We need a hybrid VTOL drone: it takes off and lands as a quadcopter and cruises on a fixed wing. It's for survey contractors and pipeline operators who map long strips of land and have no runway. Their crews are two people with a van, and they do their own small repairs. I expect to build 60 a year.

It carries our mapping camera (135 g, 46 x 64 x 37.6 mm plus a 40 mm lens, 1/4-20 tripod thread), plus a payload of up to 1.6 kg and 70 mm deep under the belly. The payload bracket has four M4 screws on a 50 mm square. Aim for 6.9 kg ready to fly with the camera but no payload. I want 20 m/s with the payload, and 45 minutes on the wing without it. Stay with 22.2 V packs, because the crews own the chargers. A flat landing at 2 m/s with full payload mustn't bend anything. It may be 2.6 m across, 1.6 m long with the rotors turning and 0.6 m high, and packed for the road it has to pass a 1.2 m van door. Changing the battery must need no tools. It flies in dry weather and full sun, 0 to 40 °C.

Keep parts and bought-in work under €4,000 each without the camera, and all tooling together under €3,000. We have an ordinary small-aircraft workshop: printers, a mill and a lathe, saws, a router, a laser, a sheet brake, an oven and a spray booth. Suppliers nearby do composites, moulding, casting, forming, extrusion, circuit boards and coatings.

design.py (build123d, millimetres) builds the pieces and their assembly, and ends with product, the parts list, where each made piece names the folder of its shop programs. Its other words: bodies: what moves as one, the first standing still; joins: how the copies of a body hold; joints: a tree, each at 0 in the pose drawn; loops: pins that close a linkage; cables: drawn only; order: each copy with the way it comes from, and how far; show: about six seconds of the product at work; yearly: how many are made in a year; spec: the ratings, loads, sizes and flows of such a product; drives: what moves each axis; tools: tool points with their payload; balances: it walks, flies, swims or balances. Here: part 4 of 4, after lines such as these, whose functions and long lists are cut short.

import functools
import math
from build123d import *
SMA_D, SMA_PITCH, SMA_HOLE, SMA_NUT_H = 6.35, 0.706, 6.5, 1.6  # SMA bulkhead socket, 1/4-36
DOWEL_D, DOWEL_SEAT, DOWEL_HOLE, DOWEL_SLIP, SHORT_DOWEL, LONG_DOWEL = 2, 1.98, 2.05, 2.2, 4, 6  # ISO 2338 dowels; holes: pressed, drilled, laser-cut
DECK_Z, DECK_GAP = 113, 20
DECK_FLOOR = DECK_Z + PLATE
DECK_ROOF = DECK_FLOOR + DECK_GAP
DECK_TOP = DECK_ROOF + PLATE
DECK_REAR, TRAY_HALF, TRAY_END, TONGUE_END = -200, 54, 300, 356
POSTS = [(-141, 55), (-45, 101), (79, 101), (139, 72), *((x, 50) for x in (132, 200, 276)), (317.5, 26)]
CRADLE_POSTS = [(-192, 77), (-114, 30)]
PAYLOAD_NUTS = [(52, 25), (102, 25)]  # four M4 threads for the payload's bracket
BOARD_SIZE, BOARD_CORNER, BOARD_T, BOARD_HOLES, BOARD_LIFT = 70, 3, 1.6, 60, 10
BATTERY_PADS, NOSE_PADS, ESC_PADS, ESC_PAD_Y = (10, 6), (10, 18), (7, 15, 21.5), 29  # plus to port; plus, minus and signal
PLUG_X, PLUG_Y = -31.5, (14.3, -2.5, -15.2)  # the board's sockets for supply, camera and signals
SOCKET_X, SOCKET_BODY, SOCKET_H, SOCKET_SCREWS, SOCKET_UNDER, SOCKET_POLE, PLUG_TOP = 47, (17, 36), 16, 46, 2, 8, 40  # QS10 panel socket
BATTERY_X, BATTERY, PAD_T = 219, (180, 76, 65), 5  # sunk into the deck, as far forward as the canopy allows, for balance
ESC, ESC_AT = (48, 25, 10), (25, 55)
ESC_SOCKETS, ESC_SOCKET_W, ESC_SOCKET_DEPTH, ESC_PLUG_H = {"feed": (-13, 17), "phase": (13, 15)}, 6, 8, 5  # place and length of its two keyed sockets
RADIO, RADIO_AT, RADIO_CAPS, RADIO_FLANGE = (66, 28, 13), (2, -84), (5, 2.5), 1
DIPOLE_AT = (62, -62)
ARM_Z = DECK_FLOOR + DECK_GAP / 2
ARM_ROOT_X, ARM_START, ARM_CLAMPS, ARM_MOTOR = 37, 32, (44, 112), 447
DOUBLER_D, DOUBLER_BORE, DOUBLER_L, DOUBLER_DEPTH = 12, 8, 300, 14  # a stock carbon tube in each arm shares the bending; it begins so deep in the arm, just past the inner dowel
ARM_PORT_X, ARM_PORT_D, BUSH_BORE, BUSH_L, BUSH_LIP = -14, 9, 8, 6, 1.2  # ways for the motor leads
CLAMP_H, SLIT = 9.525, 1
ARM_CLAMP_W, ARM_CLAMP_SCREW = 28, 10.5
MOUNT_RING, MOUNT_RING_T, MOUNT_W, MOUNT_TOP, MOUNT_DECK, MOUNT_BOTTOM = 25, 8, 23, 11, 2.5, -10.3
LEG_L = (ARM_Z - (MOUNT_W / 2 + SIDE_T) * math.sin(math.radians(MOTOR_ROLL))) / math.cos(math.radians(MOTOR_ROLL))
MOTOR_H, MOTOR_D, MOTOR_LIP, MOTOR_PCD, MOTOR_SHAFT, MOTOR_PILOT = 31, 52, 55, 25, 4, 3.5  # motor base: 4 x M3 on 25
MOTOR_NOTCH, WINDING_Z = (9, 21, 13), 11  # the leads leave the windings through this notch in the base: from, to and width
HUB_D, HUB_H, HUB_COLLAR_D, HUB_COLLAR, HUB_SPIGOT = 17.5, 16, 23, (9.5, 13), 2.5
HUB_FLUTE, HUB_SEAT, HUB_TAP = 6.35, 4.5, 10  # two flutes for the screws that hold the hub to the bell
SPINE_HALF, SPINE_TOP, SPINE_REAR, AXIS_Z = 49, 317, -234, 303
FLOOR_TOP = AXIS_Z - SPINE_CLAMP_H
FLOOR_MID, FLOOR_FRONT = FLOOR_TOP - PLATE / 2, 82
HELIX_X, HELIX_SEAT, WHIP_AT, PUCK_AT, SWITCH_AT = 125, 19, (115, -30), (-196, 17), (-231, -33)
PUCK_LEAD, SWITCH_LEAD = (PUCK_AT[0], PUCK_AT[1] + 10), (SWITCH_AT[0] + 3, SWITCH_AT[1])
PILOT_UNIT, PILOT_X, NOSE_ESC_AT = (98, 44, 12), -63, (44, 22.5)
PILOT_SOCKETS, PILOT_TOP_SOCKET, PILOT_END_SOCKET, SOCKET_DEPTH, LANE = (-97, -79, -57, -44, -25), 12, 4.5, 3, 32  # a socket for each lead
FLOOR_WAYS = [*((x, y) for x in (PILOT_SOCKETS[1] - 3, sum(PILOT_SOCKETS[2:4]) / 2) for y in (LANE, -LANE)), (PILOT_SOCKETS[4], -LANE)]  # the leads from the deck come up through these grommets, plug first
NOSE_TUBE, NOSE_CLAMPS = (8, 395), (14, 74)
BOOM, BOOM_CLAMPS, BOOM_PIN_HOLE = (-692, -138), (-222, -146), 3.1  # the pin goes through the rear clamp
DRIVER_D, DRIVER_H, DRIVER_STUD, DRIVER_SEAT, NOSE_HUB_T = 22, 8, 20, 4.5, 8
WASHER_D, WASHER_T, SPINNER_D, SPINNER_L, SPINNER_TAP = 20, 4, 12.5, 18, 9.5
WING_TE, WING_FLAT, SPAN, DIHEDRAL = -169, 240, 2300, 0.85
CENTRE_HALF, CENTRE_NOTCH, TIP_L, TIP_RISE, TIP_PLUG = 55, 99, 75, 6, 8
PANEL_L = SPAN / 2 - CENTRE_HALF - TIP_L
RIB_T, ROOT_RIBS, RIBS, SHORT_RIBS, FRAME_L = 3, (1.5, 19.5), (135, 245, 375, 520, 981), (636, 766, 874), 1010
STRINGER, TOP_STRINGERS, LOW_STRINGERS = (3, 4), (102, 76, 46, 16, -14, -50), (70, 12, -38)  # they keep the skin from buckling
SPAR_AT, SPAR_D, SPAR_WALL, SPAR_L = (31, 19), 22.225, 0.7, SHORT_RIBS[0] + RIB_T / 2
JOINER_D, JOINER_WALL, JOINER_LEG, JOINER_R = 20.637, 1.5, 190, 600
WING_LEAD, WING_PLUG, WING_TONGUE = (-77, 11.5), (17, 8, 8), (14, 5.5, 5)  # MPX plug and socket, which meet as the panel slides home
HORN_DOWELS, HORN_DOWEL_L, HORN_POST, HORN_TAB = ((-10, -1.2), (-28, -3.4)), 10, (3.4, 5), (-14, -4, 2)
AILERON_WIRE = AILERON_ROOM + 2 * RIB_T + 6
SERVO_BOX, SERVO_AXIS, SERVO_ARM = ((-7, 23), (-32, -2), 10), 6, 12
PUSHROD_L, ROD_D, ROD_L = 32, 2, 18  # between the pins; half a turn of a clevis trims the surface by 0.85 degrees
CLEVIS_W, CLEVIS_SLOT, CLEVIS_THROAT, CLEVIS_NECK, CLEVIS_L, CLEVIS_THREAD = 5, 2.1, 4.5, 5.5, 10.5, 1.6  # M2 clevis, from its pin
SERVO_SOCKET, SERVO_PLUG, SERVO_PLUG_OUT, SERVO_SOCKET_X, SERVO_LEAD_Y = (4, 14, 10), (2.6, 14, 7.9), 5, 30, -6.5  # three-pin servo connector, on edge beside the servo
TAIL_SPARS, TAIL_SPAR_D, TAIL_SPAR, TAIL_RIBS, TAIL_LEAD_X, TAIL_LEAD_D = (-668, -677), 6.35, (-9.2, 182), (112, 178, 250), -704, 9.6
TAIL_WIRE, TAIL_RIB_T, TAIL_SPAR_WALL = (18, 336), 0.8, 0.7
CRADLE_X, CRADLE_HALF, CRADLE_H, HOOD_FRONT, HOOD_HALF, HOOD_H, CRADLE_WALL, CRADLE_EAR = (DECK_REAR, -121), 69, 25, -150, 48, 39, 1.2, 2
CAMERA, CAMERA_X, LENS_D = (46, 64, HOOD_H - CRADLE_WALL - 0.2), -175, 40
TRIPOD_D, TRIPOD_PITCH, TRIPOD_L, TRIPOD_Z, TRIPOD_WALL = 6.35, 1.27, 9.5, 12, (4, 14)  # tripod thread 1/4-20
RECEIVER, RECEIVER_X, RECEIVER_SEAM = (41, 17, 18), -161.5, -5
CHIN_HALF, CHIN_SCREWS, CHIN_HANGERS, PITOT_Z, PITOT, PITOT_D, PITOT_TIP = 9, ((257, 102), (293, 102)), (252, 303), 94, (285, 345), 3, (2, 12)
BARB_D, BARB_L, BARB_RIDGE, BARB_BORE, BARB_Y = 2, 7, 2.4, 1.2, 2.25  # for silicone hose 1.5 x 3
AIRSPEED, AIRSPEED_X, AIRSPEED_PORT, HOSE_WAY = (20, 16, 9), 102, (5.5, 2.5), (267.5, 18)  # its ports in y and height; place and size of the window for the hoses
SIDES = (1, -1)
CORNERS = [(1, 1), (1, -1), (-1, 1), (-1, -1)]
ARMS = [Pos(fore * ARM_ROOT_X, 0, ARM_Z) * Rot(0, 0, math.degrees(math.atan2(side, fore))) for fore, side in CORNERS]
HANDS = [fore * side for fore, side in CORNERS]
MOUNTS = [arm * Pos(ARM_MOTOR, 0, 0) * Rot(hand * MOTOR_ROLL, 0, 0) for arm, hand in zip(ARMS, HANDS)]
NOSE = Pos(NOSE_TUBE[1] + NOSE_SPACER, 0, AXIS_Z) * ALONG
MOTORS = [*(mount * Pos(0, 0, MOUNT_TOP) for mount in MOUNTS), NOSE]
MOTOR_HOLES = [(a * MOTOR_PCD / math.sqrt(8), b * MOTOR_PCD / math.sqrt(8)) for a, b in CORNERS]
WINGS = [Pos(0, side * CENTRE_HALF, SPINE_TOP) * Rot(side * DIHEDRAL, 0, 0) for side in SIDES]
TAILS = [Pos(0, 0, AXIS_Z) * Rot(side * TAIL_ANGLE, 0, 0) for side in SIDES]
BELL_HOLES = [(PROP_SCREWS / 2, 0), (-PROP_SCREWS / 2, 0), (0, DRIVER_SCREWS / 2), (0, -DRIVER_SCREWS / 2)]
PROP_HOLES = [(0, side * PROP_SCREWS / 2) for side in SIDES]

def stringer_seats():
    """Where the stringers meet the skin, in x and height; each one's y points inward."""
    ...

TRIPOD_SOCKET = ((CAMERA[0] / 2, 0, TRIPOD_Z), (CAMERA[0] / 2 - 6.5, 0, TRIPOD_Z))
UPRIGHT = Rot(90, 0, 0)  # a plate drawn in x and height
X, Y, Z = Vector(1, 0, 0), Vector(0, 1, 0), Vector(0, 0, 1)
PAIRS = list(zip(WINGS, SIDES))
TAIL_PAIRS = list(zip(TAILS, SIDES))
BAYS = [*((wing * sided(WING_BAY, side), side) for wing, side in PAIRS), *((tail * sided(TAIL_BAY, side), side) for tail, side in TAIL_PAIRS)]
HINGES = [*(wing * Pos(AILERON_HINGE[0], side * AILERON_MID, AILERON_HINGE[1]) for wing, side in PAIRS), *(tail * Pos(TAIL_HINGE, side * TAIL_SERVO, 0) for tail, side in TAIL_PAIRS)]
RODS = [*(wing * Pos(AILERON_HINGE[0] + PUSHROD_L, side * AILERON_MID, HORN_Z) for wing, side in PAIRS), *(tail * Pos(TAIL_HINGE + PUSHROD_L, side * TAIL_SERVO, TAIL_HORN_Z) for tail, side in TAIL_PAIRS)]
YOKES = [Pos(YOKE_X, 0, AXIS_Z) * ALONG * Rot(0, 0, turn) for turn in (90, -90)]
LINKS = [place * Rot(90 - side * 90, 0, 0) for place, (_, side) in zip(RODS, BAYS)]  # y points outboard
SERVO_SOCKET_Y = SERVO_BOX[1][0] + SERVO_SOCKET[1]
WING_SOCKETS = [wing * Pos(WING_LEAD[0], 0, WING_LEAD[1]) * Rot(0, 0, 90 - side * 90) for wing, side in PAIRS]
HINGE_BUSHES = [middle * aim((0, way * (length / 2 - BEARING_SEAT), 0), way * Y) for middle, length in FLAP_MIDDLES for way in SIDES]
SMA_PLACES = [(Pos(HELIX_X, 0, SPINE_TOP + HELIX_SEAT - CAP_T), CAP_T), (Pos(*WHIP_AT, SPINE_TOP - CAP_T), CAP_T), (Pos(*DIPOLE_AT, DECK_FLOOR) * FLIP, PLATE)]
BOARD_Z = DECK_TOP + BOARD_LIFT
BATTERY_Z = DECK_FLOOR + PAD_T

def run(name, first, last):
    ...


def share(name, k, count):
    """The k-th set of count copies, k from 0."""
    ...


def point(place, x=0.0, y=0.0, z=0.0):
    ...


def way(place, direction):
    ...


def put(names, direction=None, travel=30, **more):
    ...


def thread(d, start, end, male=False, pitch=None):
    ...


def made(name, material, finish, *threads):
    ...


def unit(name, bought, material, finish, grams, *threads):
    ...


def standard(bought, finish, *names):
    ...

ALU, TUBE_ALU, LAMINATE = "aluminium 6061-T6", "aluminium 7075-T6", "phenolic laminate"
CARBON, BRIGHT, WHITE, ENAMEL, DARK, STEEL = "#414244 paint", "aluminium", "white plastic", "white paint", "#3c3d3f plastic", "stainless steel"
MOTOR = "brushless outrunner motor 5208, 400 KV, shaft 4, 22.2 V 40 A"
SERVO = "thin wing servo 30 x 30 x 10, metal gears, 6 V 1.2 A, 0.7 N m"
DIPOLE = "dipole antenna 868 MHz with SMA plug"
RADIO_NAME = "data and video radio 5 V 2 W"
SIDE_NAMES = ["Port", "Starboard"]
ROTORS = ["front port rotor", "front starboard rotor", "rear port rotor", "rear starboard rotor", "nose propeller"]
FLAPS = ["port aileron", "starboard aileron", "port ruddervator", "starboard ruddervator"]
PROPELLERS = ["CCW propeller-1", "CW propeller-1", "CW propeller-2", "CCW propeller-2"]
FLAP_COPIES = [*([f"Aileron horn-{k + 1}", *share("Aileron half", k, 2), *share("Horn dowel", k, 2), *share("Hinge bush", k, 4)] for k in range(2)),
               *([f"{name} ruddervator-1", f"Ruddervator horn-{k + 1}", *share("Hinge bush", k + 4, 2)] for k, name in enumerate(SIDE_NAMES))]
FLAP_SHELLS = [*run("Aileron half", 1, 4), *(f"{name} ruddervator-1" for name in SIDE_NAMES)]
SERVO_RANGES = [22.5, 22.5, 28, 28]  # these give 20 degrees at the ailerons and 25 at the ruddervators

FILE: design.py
ROTOR_RPM = [6900, 6900, 6900, 6900, 7500]  # 43 N from each lift rotor; 16 N from the nose at 20 m/s
POST_COUNT = 2 * len(POSTS + CRADLE_POSTS)
STRINGERS = len(TOP_STRINGERS + LOW_STRINGERS)
PRESSED_DOWELS = [*((f"Long dowel-{k + 1}", f"Arm clamp-{2 * k + 9}") for k in range(4)), *((f"Short dowel-{k + 1}", f"Arm clamp-{2 * k + 10}") for k in range(4)),
                  *((f"Short dowel-{n + 4}", f"Nose clamp-{n}") for n in (1, 2, 3)), *((f"Long dowel-{n + 8}", f"Motor yoke-{n}") for n in (1, 2)), *((f"Long dowel-{n + 4}", f"Motor mount-{n}") for n in range(1, 5))]

pieces = {
    **made("Bottom plate", ALU, CARBON), **made("Top plate", TUBE_ALU, CARBON), **made("Leg plate", ALU, CARBON), **made("Side plate", ALU, CARBON),
    **made("Spine floor", ALU, CARBON), **made("Bulkhead", ALU, CARBON), **made("Spine roof", ALU, CARBON), **made("Chin plate", ALU, CARBON), **made("Prop cap", ALU, "#6b707a paint"),
    **made("Arm", TUBE_ALU, CARBON), **made("Nose tube", TUBE_ALU, CARBON), **made("Boom", TUBE_ALU, CARBON), **made("Pin sleeve", TUBE_ALU, BRIGHT),
    **made("Arm clamp", ALU, BRIGHT, thread(3, (ARM_CLAMP_SCREW, DECK_GAP / 2 - CLAMP_H, 0), (ARM_CLAMP_SCREW, DECK_GAP / 2, 0))),
    **made("Boom clamp", ALU, BRIGHT), **made("Nose clamp", ALU, BRIGHT), **made("Floor beam", ALU, CARBON), **made("Well web", ALU, CARBON), **made("Clamp web", ALU, CARBON),
    **made("Motor yoke", ALU, BRIGHT), **made("Motor mount", ALU, BRIGHT),
    **made("Leg spacer", ALU, BRIGHT), **made("Foot block", ALU, BRIGHT), **made("Corner block", ALU, BRIGHT), **made("Wing bearer", ALU, BRIGHT),
    **made("Prop hub", ALU, "#6b707a paint", *(thread(3, (x, y, HUB_H), (x, y, HUB_H - HUB_TAP + 1)) for x, y in PROP_HOLES)),
    **made("Prop driver", ALU, BRIGHT, thread(6, (0, 0, DRIVER_H + DRIVER_STUD), (0, 0, DRIVER_H + NOSE_HUB_T + 2), male=True)),
    **made("Prop washer", ALU, BRIGHT), **made("Spinner nut", ALU, "#6b6c6e paint", thread(6, (0, 0, 0), (0, 0, SPINNER_TAP))),
    **made("Nose cap", "ASA", DARK), **made("Camera cradle", "PETG", DARK), **made("Chin block", "ASA", DARK), **made("Canopy", "ASA", WHITE), **made("Canopy catch", "ASA", WHITE),
    **made("Well liner", "PETG", DARK), **made("Arm bush", "PETG", DARK), **made("Port bush", "ASA", DARK), **made("Boom bush", "PETG", DARK), **made("Antenna seat", "ASA", DARK), **made("Canopy fork", "ASA", WHITE),
    **made("Battery pad", "foam", "black foam"), **made("Battery filler", "foam", "black foam"), **made("Autopilot pad", "foam", "black foam"), **made("Power board", "FR4", "green"),
    **made("Wing centre", "resin", ENAMEL), **made("Wing joiner", ALU, BRIGHT), **made("Wing spar", TUBE_ALU, BRIGHT), **made("Incidence pin", ALU, BRIGHT),
    **made("Joiner block", ALU, BRIGHT), **made("Pin block", ALU, BRIGHT), **made("Socket keeper", LAMINATE, "brown plastic"),
    **made("Root rib", "plywood", "plywood"), **made("Wing rib", "plywood", "plywood"), **made("Short rib", "plywood", "plywood"), **made("Rear spar", "plywood", "plywood"), **made("Stringer", "spruce", "spruce"),
    **{key: value for side in SIDE_NAMES for name, material in (("wing skin", "plywood"), ("wing tip", "resin"), ("servo bay", "ASA"), ("tail panel", "resin"), ("ruddervator", "resin"))
       for key, value in made(f"{side} {name}", material, WHITE if material == "ASA" else ENAMEL).items()},
    **made("Aileron half", "resin", ENAMEL), **made("Pushrod fairing", "ASA", WHITE), **made("Servo hatch", "ASA", WHITE), **made("Tail fairing", "resin", ENAMEL), **made("Tail spar", TUBE_ALU, BRIGHT),
    **made("Aileron wire", TUBE_ALU, BRIGHT), **made("Tail wire", TUBE_ALU, BRIGHT), **made("Hinge bush", "brass C360", "brass"),
    **made("Aileron horn", LAMINATE, ENAMEL), **made("Ruddervator horn", LAMINATE, ENAMEL), **made("Hinge lug", LAMINATE, ENAMEL),
    # Screws that go into metal without a lock nut carry a locking patch
    **standard("ISO7380 M3x8", "blackened steel", "Post screw", "Foot screw", "Roof screw"), **standard("ISO7380 M3x8", STEEL, "Spine screw", "Beam screw"),
    **standard("ISO7380 M3x10", "blackened steel", "Cradle screw", "Socket screw"), **standard("ISO7380 M3x10", STEEL, "Floor screw"),
    **standard("ISO7380 M3x20", "blackened steel", "Clamp screw"), **standard("ISO7380 M3x6", STEEL, "Motor screw", "Board screw"),
    **standard("ISO7380 M3x25", STEEL, "Nose motor screw"), **standard("ISO7380 M3x30", STEEL, "Boom pin", "Tube bolt"), **standard("ISO7380 M2.5x6", STEEL, "Leg screw"),
    **standard("ISO7380 M3x12", STEEL, "Prop screw"), **standard(f"ROD M{ROD_D}x{ROD_L}", STEEL, "Pushrod"), **standard("ISO4032 M2", STEEL, "Rod nut"),
    **standard(f"ISO2338 2x{SHORT_DOWEL}", STEEL, "Short dowel"), **standard(f"ISO2338 2x{LONG_DOWEL}", STEEL, "Long dowel"), **standard(f"ISO2338 2x{HORN_DOWEL_L}", STEEL, "Horn dowel"),
    **standard("ISO4762 M2.5x8", "blackened steel", "Pinch screw"), **standard("ISO4762 M3x10", STEEL, "Driver screw", "Hub screw"),
    **standard("ISO4762 M4x25", STEEL, "Front wing bolt"), **standard("ISO7380 M4x20", STEEL, "Rear wing bolt"),
    **standard("TAPPING 2.2x6.5", STEEL, "Hatch screw", "Rangefinder screw", "Seat screw"), **standard("TAPPING 2.9x9.5", "blackened steel", "Chin screw"),
    **standard("ISO4032 M3", STEEL, "Nut"), **standard("ISO10511 M3", STEEL, "Lock nut"), **standard("INSERT M3x4", "brass", "Insert"), **standard("CLINCH M4", STEEL, "Clinch nut"),
    **unit("Arm doubler", f"pultruded carbon fibre tube {DOUBLER_D} x {DOUBLER_BORE} x {DOUBLER_L}, 130 GPa", "carbon fibre", "black plastic", 29),
    **unit("Deck post", "aluminium round spacer M3 x 20, threaded, outside 6", "aluminium", BRIGHT, 1.2, thread(3, (0, 0, 0), (0, 0, DECK_GAP))),
    **unit("Board post", "aluminium round spacer M3 x 10, threaded, outside 6", "aluminium", BRIGHT, 0.6, thread(3, (0, 0, 0), (0, 0, BOARD_LIFT))),
    **unit("Nose spacer", "aluminium round spacer M3 x 15, plain, outside 6", "aluminium", "#77798a paint", 0.8),
    **unit("Canopy grommet", "rubber canopy grommet for model helicopters, hole 8, bore 4.2, 1 mm panel", "rubber", "black rubber", 0.3),
    **unit("Floor grommet", "rubber grommet for a 18 mm hole, 18 x 14, 1.5 mm panel", "rubber", "black rubber", 1.56),
    **unit("Deck grommet", "rubber grommet for a 20 mm hole, 20 x 15, 1.5 mm panel", "rubber", "black rubber", 1.9),
    **unit("Canopy knob", "knurled thumb screw M4 x 8, plastic head 17", "PA6", DARK, 2.5, thread(4, (0, 0, 0), (0, 0, -8), male=True)),
    **unit("Motor base", MOTOR, "aluminium", BRIGHT, 18, *(thread(3, (x, y, 0), (x, y, 4.5)) for x, y in MOTOR_HOLES)),
    **unit("Motor stator", MOTOR, "copper on silicon steel", "copper", 72), **unit("Motor bearing", MOTOR, "bearing steel", STEEL, 1.7),
    **unit("Motor bell", MOTOR, "aluminium and steel", "#8d8e90 paint", 52, *(thread(3, (x, y, MOTOR_H), (x, y, MOTOR_H - 6)) for x, y in BELL_HOLES)),
    **unit("CCW propeller", "carbon propeller 17 x 5.8, anticlockwise", "carbon fibre", "#58595b plastic", 27), **unit("CW propeller", "carbon propeller 17 x 5.8, clockwise", "carbon fibre", "#58595b plastic", 27),
    **unit("Nose propeller", "electric propeller 12.5 x 10, bore 6", "PA6-GF30", "#dcdddf plastic", 28),
    **unit("Servo case", SERVO, "aluminium", "black plastic", 22), **unit("Servo arm", SERVO, "PA6-GF30", WHITE, 1),
    **unit("Clevis", "aluminium clevis M2, fork 2.1, for a screw pin 2", "aluminium", BRIGHT, 0.4,
           thread(ROD_D, (CLEVIS_L, 0, 0), (CLEVIS_NECK, 0, 0)), thread(CLEVIS_THREAD, (0, -CLEVIS_SLOT / 2, 0), (0, -CLEVIS_W / 2, 0))),
    **unit("Clevis pin", "shoulder screw 2 x 5 with an M1.6 end, for a clevis", STEEL, STEEL, 0.2, thread(CLEVIS_THREAD, (0, 0, -(CLEVIS_W + CLEVIS_SLOT) / 2), (0, 0, -CLEVIS_W), male=True)),
    **unit("Servo socket", "three-pin servo socket 2.54, 3 A", "PA6", "black plastic", 0.6), **unit("Servo plug", "three-pin servo plug 2.54, 3 A", "PA6", "black plastic", 0.4),
    **unit("Wing socket", "MPX six-pole socket with ears for a floating mount, 20 A", "PA6", "green plastic", 1.5), **unit("Wing plug", "MPX six-pole plug, 20 A", "PA6", "green plastic", 1.5),
    **unit("Battery", "lithium polymer battery 6S 22.2 V 16 Ah 15C, with 150 A slow fuse, protection board and thermistor", "lithium polymer", "#24262b plastic", 2000),
    **unit("Battery strap", "hook-and-loop strap 20 x 330", "fabric", "black fabric", 5),
    **unit("Power socket", "QS10 panel socket, 180 A", "PA6", "black plastic", 28), **unit("Battery plug", "QS10-S anti-spark plug, 180 A", "PA6", "black plastic", 30),
    **unit("Motor controller", "brushless speed controller 22.2 V 50 A", "aluminium", "black plastic", 26),
    **unit("Feed plug", "keyed and latched right-angle plug, two power and two signal contacts, 60 A", "PA6", "black plastic", 4),
    **unit("Phase plug", "keyed and latched right-angle plug, three bullet contacts 3.5 in a clip-on shell, 60 A", "PA6", "black plastic", 4),
    "Cable tie": {"bought": "cable tie 3.6 x 140, nylon, 180 N", "material": "pa66", "finish": "black plastic", "grams": 0.71, "flexible": True},
    **unit("Autopilot", "autopilot with gyros, accelerometers, barometer, RTK receiver and 433 MHz modem, 5 V 3 W", "ABS", "black plastic", 45),
    **unit("Radio", RADIO_NAME, "aluminium", "#c9cacc paint", 38), **unit("Radio plug", RADIO_NAME, "brass", "gold", 1.2),
    **unit("Receiver", "radio control receiver 2.4 GHz, 5 V 0.3 W", "ABS", "#e2e2e2 plastic", 12),
    **unit("Airspeed sensor", "differential pressure sensor with two hose barbs, I2C, 5 V 0.02 W", "PA6", "black plastic", 4),
    **unit("Pitot tube", "pitot-static tube 3 x 60 with two hose barbs", "aluminium", "#58595b paint", 1.3),
    **unit("Camera", "mapping camera with lens and video output, 12 V 3 W", "aluminium", "black plastic", 135, thread(TRIPOD_D, *TRIPOD_SOCKET, False, TRIPOD_PITCH)),
    **unit("Tripod screw", "button head socket screw 1/4-20 x 3/8", STEEL, STEEL, 3, thread(TRIPOD_D, (0, 0, 0), (0, 0, -TRIPOD_L), True, TRIPOD_PITCH)),
    **unit("Rangefinder", "laser altimeter, I2C, 5 V 1 W", "ABS", "#58595b plastic", 35),
    **unit("Satellite puck", "satellite receiver with compass, 5 V 0.3 W", "ABS", "#6b6c6e plastic", 32), **unit("Arming switch", "arming push button, 3.3 V", "aluminium", BRIGHT, 2),
    **unit("SMA socket", "SMA bulkhead socket 1/4-36", "brass", "gold", 3, thread(SMA_D, (0, 0, 0), (0, 0, 9.5), True, SMA_PITCH)),
    **unit("SMA nut", "SMA panel nut 1/4-36", "brass", "gold", 0.3, thread(SMA_D, (0, 0, 0), (0, 0, SMA_NUT_H), False, SMA_PITCH)),
    **unit("Helix antenna", "helical RTK antenna with SMA plug", "ABS", "#8d8e90 plastic", 19, thread(SMA_D, (0, 0, 2), (0, 0, 7), False, SMA_PITCH)),
    **unit("Whip antenna", "whip antenna 433 MHz with SMA plug", "TPE", DARK, 14, thread(SMA_D, (0, 0, 0), (0, 0, 5.5), False, SMA_PITCH)),
    **unit("Dipole plug", DIPOLE, "brass", "gold", 2, thread(SMA_D, (0, 0, 0), (0, 0, 6.8), False, SMA_PITCH)), **unit("Dipole", DIPOLE, "copper in PVC", DARK, 5),
}
for side in SIDE_NAMES:
    pieces[f"{side} wing skin"]["flexible"] = True  # open at the trailing edge, it is sprung over the frame from the front

bodies = {"frame": ["Bottom plate-1"]}
joints, drives, loops = [], [], []
for k, (name, motor) in enumerate(zip(ROTORS, MOTORS)):
    carried = [f"Prop hub-{k + 1}", PROPELLERS[k], f"Prop cap-{k + 1}", *share("Hub screw", k, 2), *share("Prop screw", k, 2)] if k < 4 else ["Prop driver-1", *run("Driver screw", 1, 2), "Nose propeller-1", "Prop washer-1", "Spinner nut-1"]
    bodies[name] = [f"Motor bell-{k + 1}", *carried]
    joints.append({"name": name, "type": "hinge", "on": "frame", "moves": name, "at": point(motor), "axis": way(motor, Z)})
    drives.append({"joint": name, "by": [f"Motor base-{k + 1}", f"Motor bell-{k + 1}"], "rated": 0.6, "peak": 0.9, "speed": ROTOR_RPM[k] * 6})
for k, (name, hinge, (bay, side), place) in enumerate(zip(FLAPS, HINGES, BAYS, RODS)):
    axis, servo, pushrod = way(hinge, Y), f"{name} servo", f"{name} pushrod"
    bodies |= {name: FLAP_COPIES[k], servo: [f"Servo arm-{k + 1}"], pushrod: [f"Pushrod-{k + 1}", *(copy for piece in ("Clevis", "Clevis pin", "Rod nut") for copy in share(piece, k, 2))]}
    joints += [{"name": servo, "type": "hinge", "on": "frame", "moves": servo, "at": point(bay, z=SERVO_AXIS), "axis": axis, "range": [-SERVO_RANGES[k], SERVO_RANGES[k]]},
               {"name": pushrod, "type": "hinge", "on": servo, "moves": pushrod, "at": point(place), "axis": axis},
               {"name": name, "type": "hinge", "on": "frame", "moves": name, "at": point(hinge), "axis": axis}]
    loops.append({"between": [pushrod, name], "at": point(place, x=-PUSHROD_L), "axis": axis})
    drives.append({"joint": servo, "by": [f"Servo case-{k + 1}", f"Servo arm-{k + 1}"], "rated": 0.25, "peak": 0.7, "speed": 400})

joins = [
    *([f"Arm clamp-{n + half}", f"Arm-{(n + 1) // 2}", "clamp"] for n in range(1, 9) for half in (0, 8)),
    *([f"Motor mount-{n}", f"Arm-{n}", "clamp"] for n in range(1, 5)),
    *([name, "Boom-1", "clamp"] for name in run("Boom clamp", 1, 4)),
    *([name, "Nose tube-1", "clamp"] for name in (*run("Nose clamp", 1, 4), *run("Motor yoke", 1, 2))),
    *([*pair, "press"] for pair in PRESSED_DOWELS),
    *([name, "Nose cap-1", "press"] for name in run("Insert", 1, 4)),  # knurled, and melted in
    *([f"Clinch nut-{n}", f"Side plate-{n}", "press"] for n in (1, 2)), *([name, "Bottom plate-1", "press"] for name in run("Clinch nut", 3, 6)),
    # Sprung contacts hold each plug, and a hand pulls it out
    ["Battery plug-1", "Power socket-1", "press"], *([f"Servo plug-{n}", f"Servo socket-{n}", "press"] for n in range(1, 5)), *([f"Wing plug-{n}", f"Wing socket-{n}", "press"] for n in (1, 2)),
    *([f"{kind} plug-{n}", f"Motor controller-{n}", "snap"] for kind in ("Feed", "Phase") for n in range(1, 6)),
    *([f"Cable tie-{n}", held, "tie"] for n in range(1, 6) for held in (f"Motor controller-{n}", "Top plate-1" if n < 5 else "Spine floor-1")),
    *([strap, held, "tie"] for strap in run("Battery strap", 1, 2) for held in ("Battery-1", "Bottom plate-1")),  # closed by hook and loop
    ["Tail fairing-1", "Boom-1", "glue"], ["Wing joiner-1", "Wing centre-1", "glue"], ["Canopy catch-1", "Canopy-1", "glue"], ["Pitot tube-1", "Chin block-1", "glue"],
    ["Well liner-1", "Top plate-1", "glue"], *([f"{name} bush-{n}", f"Arm-{n}", "glue"] for name in ("Arm", "Port") for n in range(1, 5)),
    ["Boom bush-1", "Boom-1", "glue"], ["Pin sleeve-1", "Boom-1", "glue"], *([name, "Canopy-1", "glue"] for name in run("Canopy fork", 1, 2)),
    *([f"Pushrod fairing-{n}", f"Servo hatch-{n}", "glue"] for n in range(1, 5)), *([bush, shell, "glue"] for k, shell in enumerate(FLAP_SHELLS) for bush in share("Hinge bush", k, 2)),
    # The doublers are bedded full length in elastic two-part polyurethane glue, whose glass beads keep carbon and aluminium apart
    *([f"Arm doubler-{n}", f"Arm-{n}", "glue"] for n in range(1, 5)),
    # From here on the glue is double-sided tape, which peels off for service; under the motor controllers it is thermal tape, and the plate is their heat sink
    *([name, "Top plate-1", "glue"] for name in (*run("Motor controller", 1, 4), "Radio-1", *run("Receiver", 1, 2))),
    *([name, "Bottom plate-1", "glue"] for name in ("Airspeed sensor-1", *run("Battery pad", 1, 2))), ["Battery filler-1", "Battery-1", "glue"],
    ["Motor controller-5", "Spine floor-1", "glue"], ["Autopilot pad-1", "Spine floor-1", "glue"], ["Autopilot-1", "Autopilot pad-1", "glue"],
    ["Satellite puck-1", "Spine roof-1", "glue"], ["Arming switch-1", "Spine roof-1", "glue"], *([f"Servo {name}-{n}", f"Servo hatch-{n}", "glue"] for name in ("case", "socket") for n in range(1, 5)),
]
# Wing and tail are bonded with epoxy; so is each wing skin to itself along its trailing edge
for k, side in enumerate(SIDE_NAMES):
    n, skin, panel, bay = k + 1, f"{side} wing skin-1", f"{side} tail panel-1", f"{side} servo bay-1"
    roots, ribs, shorts, stringers = (share(name, k, count) for name, count in (("Root rib", len(ROOT_RIBS)), ("Wing rib", len(RIBS)), ("Short rib", len(SHORT_RIBS)), ("Stringer", STRINGERS)))
    joins += [*([name, held, "glue"] for name in roots + ribs + shorts for held in (skin, f"Rear spar-{n}", *stringers)),
              *([name, f"Wing spar-{n}", "glue"] for name in (*roots, *ribs[:-1], shorts[0])),
              *([name, skin, "glue"] for name in (f"Rear spar-{n}", *stringers, bay, f"{side} wing tip-1")),
              *([f"Hinge lug-{n}", name, "glue"] for name in (f"Rear spar-{n}", bay)), [f"Wing plug-{n}", roots[0], "glue"],
              *([f"Incidence pin-{n}", name, "glue"] for name in roots), *([f"Aileron wire-{n}", name, "glue"] for name in ribs[-2:]),
              *([name, f"Aileron horn-{n}", "glue"] for name in (*share("Aileron half", k, 2), *share("Horn dowel", k, 2))),
              [f"Joiner block-{n}", "Wing joiner-1", "glue"], *([f"{name}-{n}", "Wing centre-1", "glue"] for name in ("Pin block", "Socket keeper")),
              *([name, panel, "glue"] for name in ("Tail fairing-1", f"Tail spar-{n}", f"Tail wire-{n}")), *([f"Tail spar-{n}", name, "glue"] for name in ("Tail fairing-1", "Boom-1")),
              [f"Ruddervator horn-{n}", f"{side} ruddervator-1", "glue"]]


def motor_parts(k):
    return [f"Motor base-{k + 1}", f"Motor stator-{k + 1}", *share("Motor bearing", k, 2), f"Motor bell-{k + 1}"]


def arm_steps(k):
    """The arm makes the motor's screws captive. The leads are drawn through both bushes, then the motor comes down, and a key beside the arm draws the screws up."""
    mount, n, legs, screws = MOUNTS[k], k + 1, share("Leg screw", k, 12), share("Motor screw", k, 4)
    return {"group": f"arm {n}", "steps": [
        put(f"Motor mount-{n}"), put(screws, way(mount, -Z), 8), put(f"Arm-{n}", way(mount, -X), 70),
        put(f"Long dowel-{n + 4}", way(mount, HANDS[k] * Y), 10), put(share("Pinch screw", k, 2), way(mount, Y), 15),
        put(f"Arm doubler-{n}", way(mount, -X), DOUBLER_DEPTH + DOUBLER_L + 5), put(f"Arm bush-{n}", way(mount, -X), DOUBLER_DEPTH + 5), put(f"Port bush-{n}", Z, 12),
        put(motor_parts(k), way(mount, Z), aside={screw: way(mount, -3.5 * Z) for screw in screws}),
        put(f"Leg plate-{2 * k + 1}", way(mount, Y)), put(share("Leg spacer", k, 2), way(mount, -Y)), put(legs[:6], way(mount, Y), 12), put(f"Leg plate-{2 * n}", way(mount, -Y)), put(legs[6:], way(mount, -Y), 12)]}


def pinned(name, direction):
    """A piece gets its dowel aside, from its back."""
    dowel = next(dowel for dowel, piece in PRESSED_DOWELS if piece == name)
    return {"group": f"pinned {name}", "steps": [put(name), put(dowel, direction, 10)]}


def bushed(k):
    """A control surface's shell gets its two bushes aside."""
    return {"group": f"shell {k + 1}", "steps": [put(FLAP_SHELLS[k]), *(put(f"Hinge bush-{n + 1}", way(HINGE_BUSHES[n], Z), 10) for n in (2 * k, 2 * k + 1))]}


def servo_steps(k):
    """Servo, pushrod and blister are built on the hatch; the rear clevis is pinned last."""
    (bay, _), link, n = BAYS[k], LINKS[k], k + 1
    above, below, ahead, aft, outboard = way(bay, Z), way(bay, -Z), way(link, X), way(link, -X), way(link, Y)
    nuts, clevises, pins = (share(name, k, 2) for name in ("Rod nut", "Clevis", "Clevis pin"))
    return [{"group": f"pushrod {n}", "steps": [put(f"Pushrod-{n}"), put(nuts[0], ahead, 10), put(nuts[1], aft, 10), put(clevises[0], ahead, 10), put(clevises[1], aft, 10)]},
            {"group": f"servo {n}", "steps": [
                put(f"Servo hatch-{n}"), put([f"Servo case-{n}", f"Servo arm-{n}"], above), put(f"Servo socket-{n}", above), put(f"Servo plug-{n}", outboard, 15),
                put(f"@pushrod {n}", below, 15), put(pins[0], outboard, 10), put(f"Pushrod fairing-{n}", below, 15)]},
            put(f"@servo {n}", below), put(share("Hatch screw", k, 2), below, 12), put(pins[1], outboard, 10)]


def wing_steps(k):
    (wing, side), name, n, ribs, shorts = PAIRS[k], SIDE_NAMES[k], k + 1, share("Wing rib", k, len(RIBS)), share("Short rib", k, len(SHORT_RIBS))
    out, inward, aft = way(wing, side * Y), way(wing, -side * Y), way(wing, -X)
    return [bushed(2 * k), bushed(2 * k + 1),
            {"group": f"aileron {n}", "steps": [put(f"Aileron horn-{n}"), put(share("Horn dowel", k, 2), out, 10), put(f"@shell {2 * k + 1}", way(wing, Y)), put(f"@shell {2 * n}", way(wing, -Y))]},
            {"group": f"wing {n}", "steps": [
                put(f"Rear spar-{n}"), put(share("Root rib", k, len(ROOT_RIBS)) + ribs + shorts, way(wing, -Z)), put(f"Wing spar-{n}", inward, SPAR_L + 10),
                put([f"Incidence pin-{n}", f"Wing plug-{n}"], inward), put(f"Hinge lug-{n}", aft, 20), {"put": [f"{name} servo bay-1"], "path": [way(wing, 10 * X), way(wing, -30 * Z)]},
                *(put(stringer, way(wing * UPRIGHT * seat, -Y), 10) for stringer, seat in zip(share("Stringer", k, STRINGERS), stringer_seats())),
                put(f"{name} wing skin-1", way(wing, X), 310), put(f"@aileron {n}", aft, 70), put(f"Aileron wire-{n}", out, AILERON_WIRE + 40), put(f"{name} wing tip-1", out), *servo_steps(k)]}]


def tail_steps(k):
    (tail, side), name = TAIL_PAIRS[k], SIDE_NAMES[k]
    out = way(tail, side * Y)
    return [put(f"Tail spar-{k + 1}", out), put(f"{name} tail panel-1", out, TAIL_SPAR[1]), bushed(k + 4), put(f"@shell {k + 5}", -X, 50), put(f"Tail wire-{k + 1}", out, TAIL_WIRE[1]),
            put(f"Ruddervator horn-{k + 1}", way(tail, -Z), 10), *servo_steps(k + 2)]


order = [
    put("Bottom plate-1"), put(run("Clinch nut", 3, 6), Z, 10), put(run("Deck post", 1, POST_COUNT), Z), put(run("Post screw", 1, POST_COUNT), -Z, 12),
    put(run("Well web", 1, 2), Z), put(run("Clamp web", 1, 8), Z), put("Airspeed sensor-1", Z), put("SMA socket-3", Z), put("SMA nut-3", -Z, 12),
    {"group": "chin", "steps": [put("Chin block-1"), put("Pitot tube-1", -X, 110), put("Chin plate-1", Y), put("Chin plate-2", -Y), put(run("Chin screw", 1, 2), Y, 12), put(run("Chin screw", 3, 4), -Y, 12)]},
    put("@chin", -Z), put(run("Chin screw", 5, 6), Z, 12),
    *(step for name in run("Arm clamp", 9, 16) for step in (pinned(name, -Z), put(f"@pinned {name}", Z))),
    *(step for k in range(4) for step in (arm_steps(k), put(f"@arm {k + 1}", Z, 40))), put(run("Arm clamp", 1, 8), Z), put(run("Clamp screw", 9, 16), -Z),
    {"group": "upper deck", "steps": [
        put("Top plate-1"), put("Deck grommet-1", Z, 10), put(run("Foot block", 1, 4), Z), put(run("Foot screw", 1, 8), -Z, 12), put(run("Board post", 1, 4), Z), put(run("Board screw", 5, 8), -Z, 12),
        put("Power board-1", Z), put(run("Board screw", 1, 4), Z),
        put("Power socket-1", Z), put(run("Socket screw", 1, 2), Z, 15), put(run("Lock nut", 1, 2), -Z, 12), put(["Radio-1", "Radio plug-1"], -Z),
        put(run("Motor controller", 1, 4), -Z), put(run("Cable tie", 1, 4), in_place="tied"), put(run("Feed plug", 1, 4), -Z, 10)]},
    put("@upper deck", Z), put(run("Post screw", POST_COUNT + 1, POST_COUNT + 2 * len(POSTS)), Z, 12), put(run("Clamp screw", 1, 8), Z), put(run("Phase plug", 1, 4), -Z),
    {"group": "camera", "steps": [put("Camera cradle-1"), put("Camera-1", -Z, 50), {"put": ["Tripod screw-1"], "path": [[TRIPOD_L + 1, 0, 0], [0, 0, -30]]}]},
    put(run("Battery pad", 1, 2), Z), put("Well liner-1", Z), put("@camera", Z, 50), put(run("Cradle screw", 1, 4), Z, 15),
    put("Rangefinder-1", -X), put(run("Rangefinder screw", 1, 2), -X, 12), put(run("Receiver", 1, 2), Z),
    {"group": "cap", "steps": [put("Nose cap-1"), put(run("Insert", 1, 2), Y, 10), put(run("Insert", 3, 4), -Y, 10), put("Antenna seat-1", Z), put(run("Seat screw", 1, 4), Z, 12),
                               put(run("SMA socket", 1, 2), -Z, 50), put(run("SMA nut", 1, 2), Z, 12)]},
    *({"group": f"side {n}", "steps": [put(f"Side plate-{n}"), put(f"Clinch nut-{n}", side * Y, 10)]} for n, side in zip((1, 2), SIDES)),
    {"group": "spine", "steps": [
        put("Spine floor-1"), put(run("Floor grommet", 1, len(FLOOR_WAYS)), Z, 10), put(run("Floor beam", 1, 4), -Z), put(run("Beam screw", 1, 8), Z, 12), put("Autopilot pad-1", Z), put("Autopilot-1", Z), put("Motor controller-5", Z),
        put("Cable tie-5", in_place="tied"), put(["Feed plug-5", "Phase plug-5"], Z, 10),
        *(step for name in run("Nose clamp", 1, 2) for step in (pinned(name, -Z), put(f"@pinned {name}", Z))), put("Nose tube-1", Z),
        pinned("Nose clamp-3", Z), put("@pinned Nose clamp-3", Z), put("Nose clamp-4", Z), put(run("Boom clamp", 1, 2), Z), put(run("Boom clamp", 3, 4), Z),
        put(run("Tube bolt", 1, 8), Z, 35),  # the boom's four stay slack until it is in
        put("@side 2", -Y), put("Bulkhead-1", Y), put("@side 1", Y), put([*run("Nut", 1, 10)], -Z, 12), put(run("Nut", 11, 12), X, 12), put(run("Floor screw", 1, 6), Y, 15), put(run("Floor screw", 7, 12), -Y, 15),
        put([*run("Wing bearer", 1, 2), *run("Corner block", 1, 2)], Z), put("@cap", X, 320), put(run("Spine screw", 1, 7), Y, 12), put(run("Spine screw", 8, 14), -Y, 12)]},
    put("@spine", Z, 60), put(run("Foot screw", 9, 12), Y, 12), put(run("Foot screw", 13, 16), -Y, 12),
    {"group": "tail", "steps": [put("Boom-1"), put("Pin sleeve-1", Z, 20), put("Boom bush-1", X, 10), put("Tail fairing-1", -X, 100), *tail_steps(0), *tail_steps(1)]},
    put("Spine roof-1", Z), put(run("Roof screw", 1, 2), Z, 12), put(["Satellite puck-1", "Arming switch-1"], Z),
    put("@tail", -X, 120), put("Boom pin-1", Z, 40),
    *(step for name, yoke in zip(run("Motor yoke", 1, 2), YOKES) for step in (pinned(name, way(yoke, Y)), put(f"@pinned {name}", way(yoke, Y)))),
    put("Pinch screw-9", way(YOKES[0], Y), 15), put("Pinch screw-10", way(YOKES[1], Y), 15),
    {"group": "nose drive", "steps": [put(motor_parts(4)), put(run("Nose spacer", 1, 4), -X), put("Prop driver-1", X), put(run("Driver screw", 1, 2), X)]},
    put("@nose drive", X), *({"put": [f"Nose motor screw-{n}"], "path": [[-27, 0, 0], way(NOSE, (2 * x, 2 * y, 0))]} for n, (x, y) in enumerate(MOTOR_HOLES, 1)),
    *wing_steps(0), *wing_steps(1),
    {"group": "joiner", "steps": [put("Wing joiner-1"), *(put(f"Joiner block-{k + 1}", way(wing, side * Y), JOINER_LEG) for k, (wing, side) in enumerate(PAIRS))]},
    {"group": "centre", "steps": [
        put("Wing centre-1"), *({"put": [f"Wing socket-{n}"], "path": [way(place, -14 * Y), way(place, -25 * Z)]} for n, place in enumerate(WING_SOCKETS, 1)),
        *(put(f"Socket keeper-{n}", way(place, -Z), 20) for n, place in enumerate(WING_SOCKETS, 1)), put(run("Pin block", 1, 2), -Z), put("@joiner", -Z, 50)]},
    put("@centre", Z, 60), put(run("Front wing bolt", 1, 2), Z, 50), *(put(f"@wing {k + 1}", way(wing, side * Y), JOINER_LEG) for k, (wing, side) in enumerate(PAIRS)), put(run("Rear wing bolt", 1, 2), Z),
    put(["Helix antenna-1", "Whip antenna-1"], Z, 15), put(["Dipole plug-1", "Dipole-1"], -Z, 15),
    {"group": "pack", "steps": [put("Battery-1"), put("Battery filler-1", -X)]},
    {"put": ["@pack"], "path": [[0, 0, 30], [260, 0, 0]]}, put(run("Battery strap", 1, 2), in_place="wound"), {"put": ["Battery plug-1"], "path": [[0, 0, 34], [-32, 0, 0], [0, 130, 0]]},
    {"group": "hood", "steps": [put("Canopy-1"), put("Canopy catch-1", -X, 30), put("Canopy grommet-1", Y, 10), put("Canopy grommet-2", -Y, 10), put("Canopy fork-1", -Y, 10), put("Canopy fork-2", Y, 10)]},
    {"put": ["@hood"], "path": [[275, 0, 0], [0, 0, -7], [250, 0, 0]]}, put("Canopy knob-1", Y, 15), put("Canopy knob-2", -Y, 15),
    *(step for k, mount in enumerate(MOUNTS) for step in (put(name, way(mount, Z)) for name in (f"Prop hub-{k + 1}", share("Hub screw", k, 2), PROPELLERS[k], f"Prop cap-{k + 1}", share("Prop screw", k, 2)))),
    put("Nose propeller-1", X), put("Prop washer-1", X), put("Spinner nut-1", X),
]


def lead(d, finish, *corners):
    """A cable from corner to corner, bent at a little over three diameters."""
    points = [Vector(corner) for corner in corners]
    ways = [(b - a).normalized() for a, b in zip(points, points[1:])]
    through = [(points[0], ways[0])]
    for corner, before, after in zip(points[1:], ways, ways[1:]):
        half, radius, middle = math.radians(before.get_angle(after)) / 2, 3.1 * d, (before + after).normalized()
        reach, cut = radius * math.tan(half), (after - before).normalized() * (radius / math.cos(half) - radius)
        through += [(corner - before * reach, before), *([(corner + cut, middle)] if half > 0.4 else []), (corner + after * reach, after)]
    return {"d": d, "finish": finish, "through": [["frame", list(at), list(along)] for at, along in (*through, (points[-1], ways[-1]))]}

def cores(finishes, *corners):
    """Thin wires that run side by side."""
    centre = [(Vector(at), Vector(along)) for _, at, along in lead(2 * CORE, "", *corners)["through"]]
    offsets = [Plane((0, 0, 0), z_dir=centre[0][1]).x_dir * 0.505 * CORE / math.sin(math.pi / len(finishes))]
    for (_, before), (_, after) in zip(centre, centre[1:]):
        offsets.append(offsets[-1] - (before + after) * offsets[-1].dot(after) / (1 + before.dot(after)))
    turns = [2 * math.pi * k / len(finishes) for k in range(len(finishes))]
    return [{"d": CORE, "finish": finish, "through": [["frame", list(at + off * math.cos(turn) + along.cross(off) * math.sin(turn)), list(along)] for (at, along), off in zip(centre, offsets)]}
            for finish, turn in zip(finishes, turns)]


RED, BLACK, GREY, BLUE, YELLOW, GREEN = (f"{colour} rubber" for colour in ("red", "black", "grey", "blue", "yellow", "green"))
PAIR, TRIO, FOUR, SIX = (GREY, BLACK), (RED, BLACK, GREY), (RED, BLACK, GREY, BLUE), (RED, BLACK, GREY, BLUE, YELLOW, GREEN)
PACK_WIRE, MAIN_WIRE, ESC_WIRE, PHASE_WIRE, CORE, LOOM, COAX = 6.5, 5.5, 3, 2.2, 1, 3.8, 1.8  # silicone wire of 8 AWG; PTFE wire of 8, 12, 14 and 26 AWG; sleeved looms of 22 AWG; RG178
HOSE, PHASES = 3, (-2.3, 0, 2.3)  # silicone hose 1.5 x 3
BOARD_TOP, NOSE_WIRE_Z, ESC_PLUG_SIDE, ESC_WIRE_Z = BOARD_Z + BOARD_T, AXIS_Z - 4.7, ESC_SOCKET_W / 2 + 1, ESC[2] + ESC_PLUG_H / 2
FEED_X, PHASE_X = (x for x, _ in ESC_SOCKETS.values())
FEED_POLES = (-5, 3, 7)  # plus, minus and throttle, from the plug's middle
PILOT_Z, PILOT_SIDE, PILOT_END = FLOOR_TOP + PAD_T + PILOT_UNIT[2] / 2, PILOT_UNIT[1] / 2 - SOCKET_DEPTH, PILOT_UNIT[0] / 2 - SOCKET_DEPTH
UNDER_BULKHEAD = DECK_TOP + 6.3


def from_pilot(x, side, y=LANE):
    return (x, side * PILOT_SIDE, PILOT_Z), (x, side * y, PILOT_Z)


def down_pylon(socket, side, x, y, z):
    """From a socket of the autopilot through the floor and down inside the pylon."""
    at = PILOT_SOCKETS[socket]
    grommet = min((centre for centre, _ in FLOOR_WAYS), key=lambda centre: abs(centre - at))
    return *from_pilot(at, side), (grommet, side * LANE, 275), (x, y, 175), (x, y, z)


def battery_leads(side, finish):
    pad, y, rear, low, high = (BATTERY_PADS[0], side * BATTERY_PADS[1]), side * SOCKET_POLE, BATTERY_X - BATTERY[0] / 2, DECK_FLOOR + 2.3, BATTERY_Z + BATTERY[2] - 5.5
    arch = DECK_TOP + PLUG_TOP + 27
    return [lead(PACK_WIRE, finish, (rear, y, high), (rear - 20, y, high), (rear - 42, y, arch), (SOCKET_X, y, arch), (SOCKET_X, y, DECK_TOP + PLUG_TOP)),
            lead(MAIN_WIRE, finish, (SOCKET_X, y, DECK_TOP - SOCKET_UNDER), (SOCKET_X, y, low), (*pad, low), (*pad, BOARD_Z))]


def lift_leads(fore, side, arm):
    z, face, feed, phase = DECK_ROOF - ESC_WIRE_Z, side * (ESC_AT[1] - ESC_PLUG_SIDE), ESC_AT[0] + FEED_X, ESC_AT[0] + PHASE_X
    plus, minus, throttle = ([(fore * x, side * ESC_PAD_Y, BOARD_Z), (fore * (feed + pole), side * ESC_PAD_Y, z), (fore * (feed + pole), face, z)] for x, pole in zip(ESC_PADS, FEED_POLES))
    phases = [lead(PHASE_WIRE, BLACK, (fore * (phase - off), face, z), (fore * (phase - off), side * (15 - off), ARM_Z), (fore * (ARM_ROOT_X + 15 + off * (math.sqrt(2) - 1)), side * (15 - off), ARM_Z),
                   *(point(arm, ARM_MOTOR + ARM_PORT_X, -fore * side * off, height) for height in (-2, MOUNT_TOP + WINDING_Z))) for off in PHASES]
    return [lead(ESC_WIRE, RED, *plus), lead(ESC_WIRE, BLACK, *minus), *cores(PAIR, *throttle), *phases]


def nose_leads():
    (x, y), z, face, feed, phase, ahead = NOSE_PADS, FLOOR_TOP + ESC_WIRE_Z, NOSE_ESC_AT[1] + ESC_PLUG_SIDE, NOSE_ESC_AT[0] - FEED_X, NOSE_ESC_AT[0] - PHASE_X, FLOOR_FRONT + 4
    feeds = [lead(ESC_WIRE, finish, (x, side * y, BOARD_TOP), (x, side * y, 212), (ahead, at, 268), (ahead, at, z), (feed - pole, at, z), (feed - pole, face, z))
             for side, finish, at, pole in zip(SIDES, (RED, BLACK), (face + 10, face + 14), FEED_POLES)]
    phases = [lead(PHASE_WIRE, BLACK, (phase + off, face, z), (phase + off, face + 9.5 + off, z), (-4 - off, face + 9.5 + off, z), (-4 - off, -off, NOSE_WIRE_Z),
                   *(point(Pos(at, 0, AXIS_Z) * Rot(turn, 0, 0), 0, -1.05 * off, NOSE_WIRE_Z - AXIS_Z) for at, turn in ((100, 0), (250, 45), (NOSE_TUBE[1] + 4, 90))),
                   *(point(NOSE, -ARM_PORT_X, -off, height) for height in (1, WINDING_Z))) for off in PHASES]
    return [*feeds, *phases, *cores(PAIR, *from_pilot(PILOT_SOCKETS[4], 1, face + 15), (feed - FEED_POLES[2], face + 15, z), (feed - FEED_POLES[2], face, z))]


def servo_leads(k):
    """Each servo's lead is plugged in under its hatch. The centre's lead has a loop that lets the centre be lifted; the tail's leave the boom's rear end, past the spars."""
    (wing, side), tail, (x, z), wing_bay, tail_bay = PAIRS[k], TAILS[k], WING_LEAD, BAYS[k][0], BAYS[k + 2][0]
    inner, loop, socket, in_bush, beside_sleeve, lane = side * PILOT_TOP_SOCKET, x + 57, side * SERVO_BOX[1][0], side * 3.2, side * 5, (side * 1.2, AXIS_Z + 6.3)

    def to_socket(bay, reach):
        return point(bay, SERVO_SOCKET_X, socket - side * reach, SERVO_AXIS), point(bay, SERVO_SOCKET_X, socket, SERVO_AXIS)

    own = [core for bay in (wing_bay, tail_bay) for core in cores(TRIO, *(point(bay, at, side * y, SERVO_AXIS) for at, y in (
        (SERVO_SOCKET_X, SERVO_SOCKET_Y + SERVO_PLUG_OUT), (SERVO_SOCKET_X, SERVO_LEAD_Y), (SERVO_BOX[0][1], SERVO_LEAD_Y))))]
    return [*cores(TRIO, (x, inner, PILOT_Z + SOCKET_DEPTH), (x, inner, SPINE_TOP + z), (loop, inner, SPINE_TOP + z + 6), (loop, side * 30, SPINE_TOP + z + 6),
                   point(wing, x, side * (30 - CENTRE_HALF), z), point(wing, x, -side * WING_PLUG[1], z)),
            *cores(TRIO, point(wing, x, side * WING_PLUG[1], z), point(wing, x, side * (SHORT_RIBS[0] + 20), z), *to_socket(wing_bay, 25)),
            *cores(TRIO, point(tail, PILOT_X - PILOT_END, in_bush), point(tail, BOOM[1] - 15, in_bush), (BOOM_CLAMPS[0], beside_sleeve, AXIS_Z + 1),
                   (-600, *lane), (BOOM[0] - 4, *lane), point(tail, TAIL_LEAD_X, side * 10, 1), *to_socket(tail_bay, 15)), *own]


def deck_leads():
    x, low, hose_z, receiver_z, radio_z = PILOT_SOCKETS[1], UNDER_BULKHEAD, DECK_FLOOR + AIRSPEED_PORT[1], DECK_TOP + RECEIVER[2] / 2, ARM_Z - 1.6
    plug_x, plug_y, plug_z, radio_y, camera_x = RADIO_AT[0] - RADIO[0] / 2 - 8, RADIO_AT[1], DECK_ROOF - 8, RADIO_AT[1] + RADIO[1] / 2, CAMERA_X + CAMERA[0] / 2
    looms = [lead(LOOM, BLACK, *down_pylon(3, side, PLUG_X, y, BOARD_TOP)) for side, y in zip(SIDES, PLUG_Y[::2])]
    receivers = [core for side in SIDES for core in cores(TRIO, *down_pylon(1, side, x, side * 18, low), (-135, side * 18, low), (-146, side * 55, receiver_z), (RECEIVER_X, side * 55, receiver_z), (RECEIVER_X, side * CRADLE_HALF, receiver_z))]
    camera = cores(TRIO, (PLUG_X, PLUG_Y[1], BOARD_TOP), (PLUG_X, PLUG_Y[1], 162), (-48, -9, 162), (-66, -9, low), (camera_x, -9, low))
    video = lead(COAX, BLACK, (camera_x, -14, low), (-140, -14, low), (-128, -14, radio_z), (-1.5, -9, radio_z), (-1.5, radio_y, radio_z))
    rangefinder = cores(FOUR, *down_pylon(4, -1, x - 2, 4, ARM_Z), (-140, 24, ARM_Z), (DECK_REAR, 24, ARM_Z))
    airspeed = cores(FOUR, *down_pylon(2, 1, x + 3, 0, DECK_FLOOR + 4.5), (AIRSPEED_X - AIRSPEED[0] / 2, 0, DECK_FLOOR + 4.5))
    radio = cores(FOUR, *down_pylon(2, -1, x + 1, -4, radio_z), (1.3, -4, radio_z), (1.3, radio_y, radio_z))
    dipole = lead(COAX, BLACK, (plug_x, plug_y, plug_z), (plug_x - 8, plug_y, plug_z), (plug_x - 8, -75, 118), (39, -75, 118), (50, -74, 129), (*DIPOLE_AT, 129), (*DIPOLE_AT, DECK_FLOOR + 6))
    hoses = [lead(HOSE, "clear", *((at, side * AIRSPEED_PORT[0], hose_z) for at in (AIRSPEED_X + AIRSPEED[0] / 2, HOSE_WAY[0])), *((at, side * BARB_Y, PITOT_Z) for at in (HOSE_WAY[0], PITOT[0]))) for side in SIDES]
    return [*looms, *receivers, *camera, video, *rangefinder, *airspeed, *radio, dipole, *hoses]


def spine_leads():
    front, z, low, y = PILOT_X + PILOT_END, AXIS_Z + 2.2, AXIS_Z - 1.5, PILOT_END_SOCKET
    helix, whip = (point(place, z=-6) for place, _ in SMA_PLACES[:2])
    puck, switch = ([(*at, SPINE_TOP), (*at, PILOT_Z), *from_pilot(PILOT_SOCKETS[0], side, abs(at[1]) + 2)[::-1]] for at, side in ((PUCK_LEAD, 1), (SWITCH_LEAD, -1)))
    return [*cores(SIX, *puck), *cores(PAIR, *switch), lead(COAX, BLACK, helix, (HELIX_X, 0, 320), (HELIX_X - 2, -14, z), (95, -20, z), (6, -20, z), (-2, y, z), (front, y, z)),
            lead(COAX, BLACK, whip, (*WHIP_AT, low), (2, WHIP_AT[1], low), (-7, -y, z), (front, -y, z))]


# Rails
#   22.2 V, 55 A in hover, 125 A in transition and 180 A for seconds with all five motors at their peak: battery with its 150 A slow fuse, 180 A anti-spark plug (the hard disconnect)
#     and socket, on 8 AWG, and shunts on the power board; from there a red and a black wire to the feed plug of each of the five 50 A motor controllers,
#     and three wires from its phase plug through the tube to its motor (36 A at most, no encoder or brake)
#   5 V 2 A from the power board, by the port loom: autopilot, and through it radio, receivers, satellite puck, rangefinder and airspeed sensor
#   6 V 5 A from the power board, by the port loom, in two branches with a 3 A fuse each: the autopilot's port and starboard servo rails,
#     and by one lead each the four servos (0.3 A each in flight, 1.2 A stalled); a short on one side leaves an aileron and a ruddervator
#   12 V 1 A from the power board: camera, whose lead also carries its trigger
#   each of these three converters has a fuse of its own on the board
# Signals
#   starboard loom: throttle for the four lift controllers and the camera's trigger, passed on by the power board; the nose controller has a lead of its own
#   port loom: battery voltage and current; coaxial leads: helix and whip to the autopilot, dipole and the camera's video to the radio
#   two silicone hoses, pushed over barbs at both ends: total and static pressure from the pitot tube to the airspeed sensor
#   beside 5 V and ground: airspeed sensor and rangefinder SDA and SCL; radio TX and RX; satellite puck TX, RX, SDA and SCL; each receiver one serial line
#   stop: the arming switch and the receivers' kill channel hold all five throttle outputs off
# The leads' small plugs at autopilot, board and sensors, their ties, and their sleeves in the nose tube's mouth are not drawn
cables = [*battery_leads(1, RED), *battery_leads(-1, BLACK), *(cable for corner, arm in zip(CORNERS, ARMS) for cable in lift_leads(*corner, arm)),
          *nose_leads(), *servo_leads(0), *servo_leads(1), *deck_leads(), *spine_leads()]

product = {
    "name": "Heliplane V2 hybrid VTOL drone",
    "yearly": 60,
    "pieces": pieces,
    "bodies": bodies,
    "joins": joins,
    "joints": joints,
    "loops": loops,
    "drives": drives,
    "tools": [{"on": "Bottom plate-1", "at": [(PAYLOAD_NUTS[0][0] + PAYLOAD_NUTS[1][0]) / 2, 0, DECK_Z], "payload_kg": 1.6}],
    "balances": True,  # it flies; its centre of mass lies at 32% of the chord bare, and at 30% with the payload; the neutral point at about 37%
    "cables": cables,
    "order": order,
    "show": [
        {"move": {f"{name} servo": hand * reach for name, hand, reach in zip(FLAPS, (1, -1, 1, 1), SERVO_RANGES)}, "seconds": 0.6},
        {"move": {f"{name} servo": -hand * reach for name, hand, reach in zip(FLAPS, (1, -1, 1, 1), SERVO_RANGES)}, "seconds": 0.8},
        {"move": {**{f"{name} servo": 0 for name in FLAPS}, **{name: hand * 1080 for name, hand in zip(ROTORS, HANDS)}}, "seconds": 1.6, "steady": True},
        {"move": {**{name: hand * 2160 for name, hand in zip(ROTORS, HANDS)}, "nose propeller": 1080}, "seconds": 1.5, "steady": True},
        {"move": {"nose propeller": 2520, **{f"{name} servo": hand * 15 for name, hand in zip(FLAPS, (1, -1, 1, -1))}}, "seconds": 1.5, "steady": True},
    ],
    "spec": {"size": [1300, SPAN, 505], "grams": 6800 + pieces["Camera"]["grams"], "volts": 22.2,
             "loads": [{"on": "Motor mount-1", "newtons": 43, "way": [0, 0, 1]},  # full thrust
                       {"on": "Motor mount-1", "newtons": 360, "way": [0, 0, 1], "at": point(MOUNTS[0], z=-LEG_L)},  # a front leg in a hard landing at 2 m/s with the payload
                       {"on": "Wing spar-1", "newtons": 105, "way": [0, 0, 1], "at": point(WINGS[0], SPAR_AT[0], 0.42 * PANEL_L, SPAR_AT[1])},  # the most lift of half the wing at 20 m/s
                       {"on": "Boom-1", "newtons": 21, "way": [0, 0, -1], "at": [TAIL_SPARS[0], 0, AXIS_Z]}]},  # the most that the tail gives
}
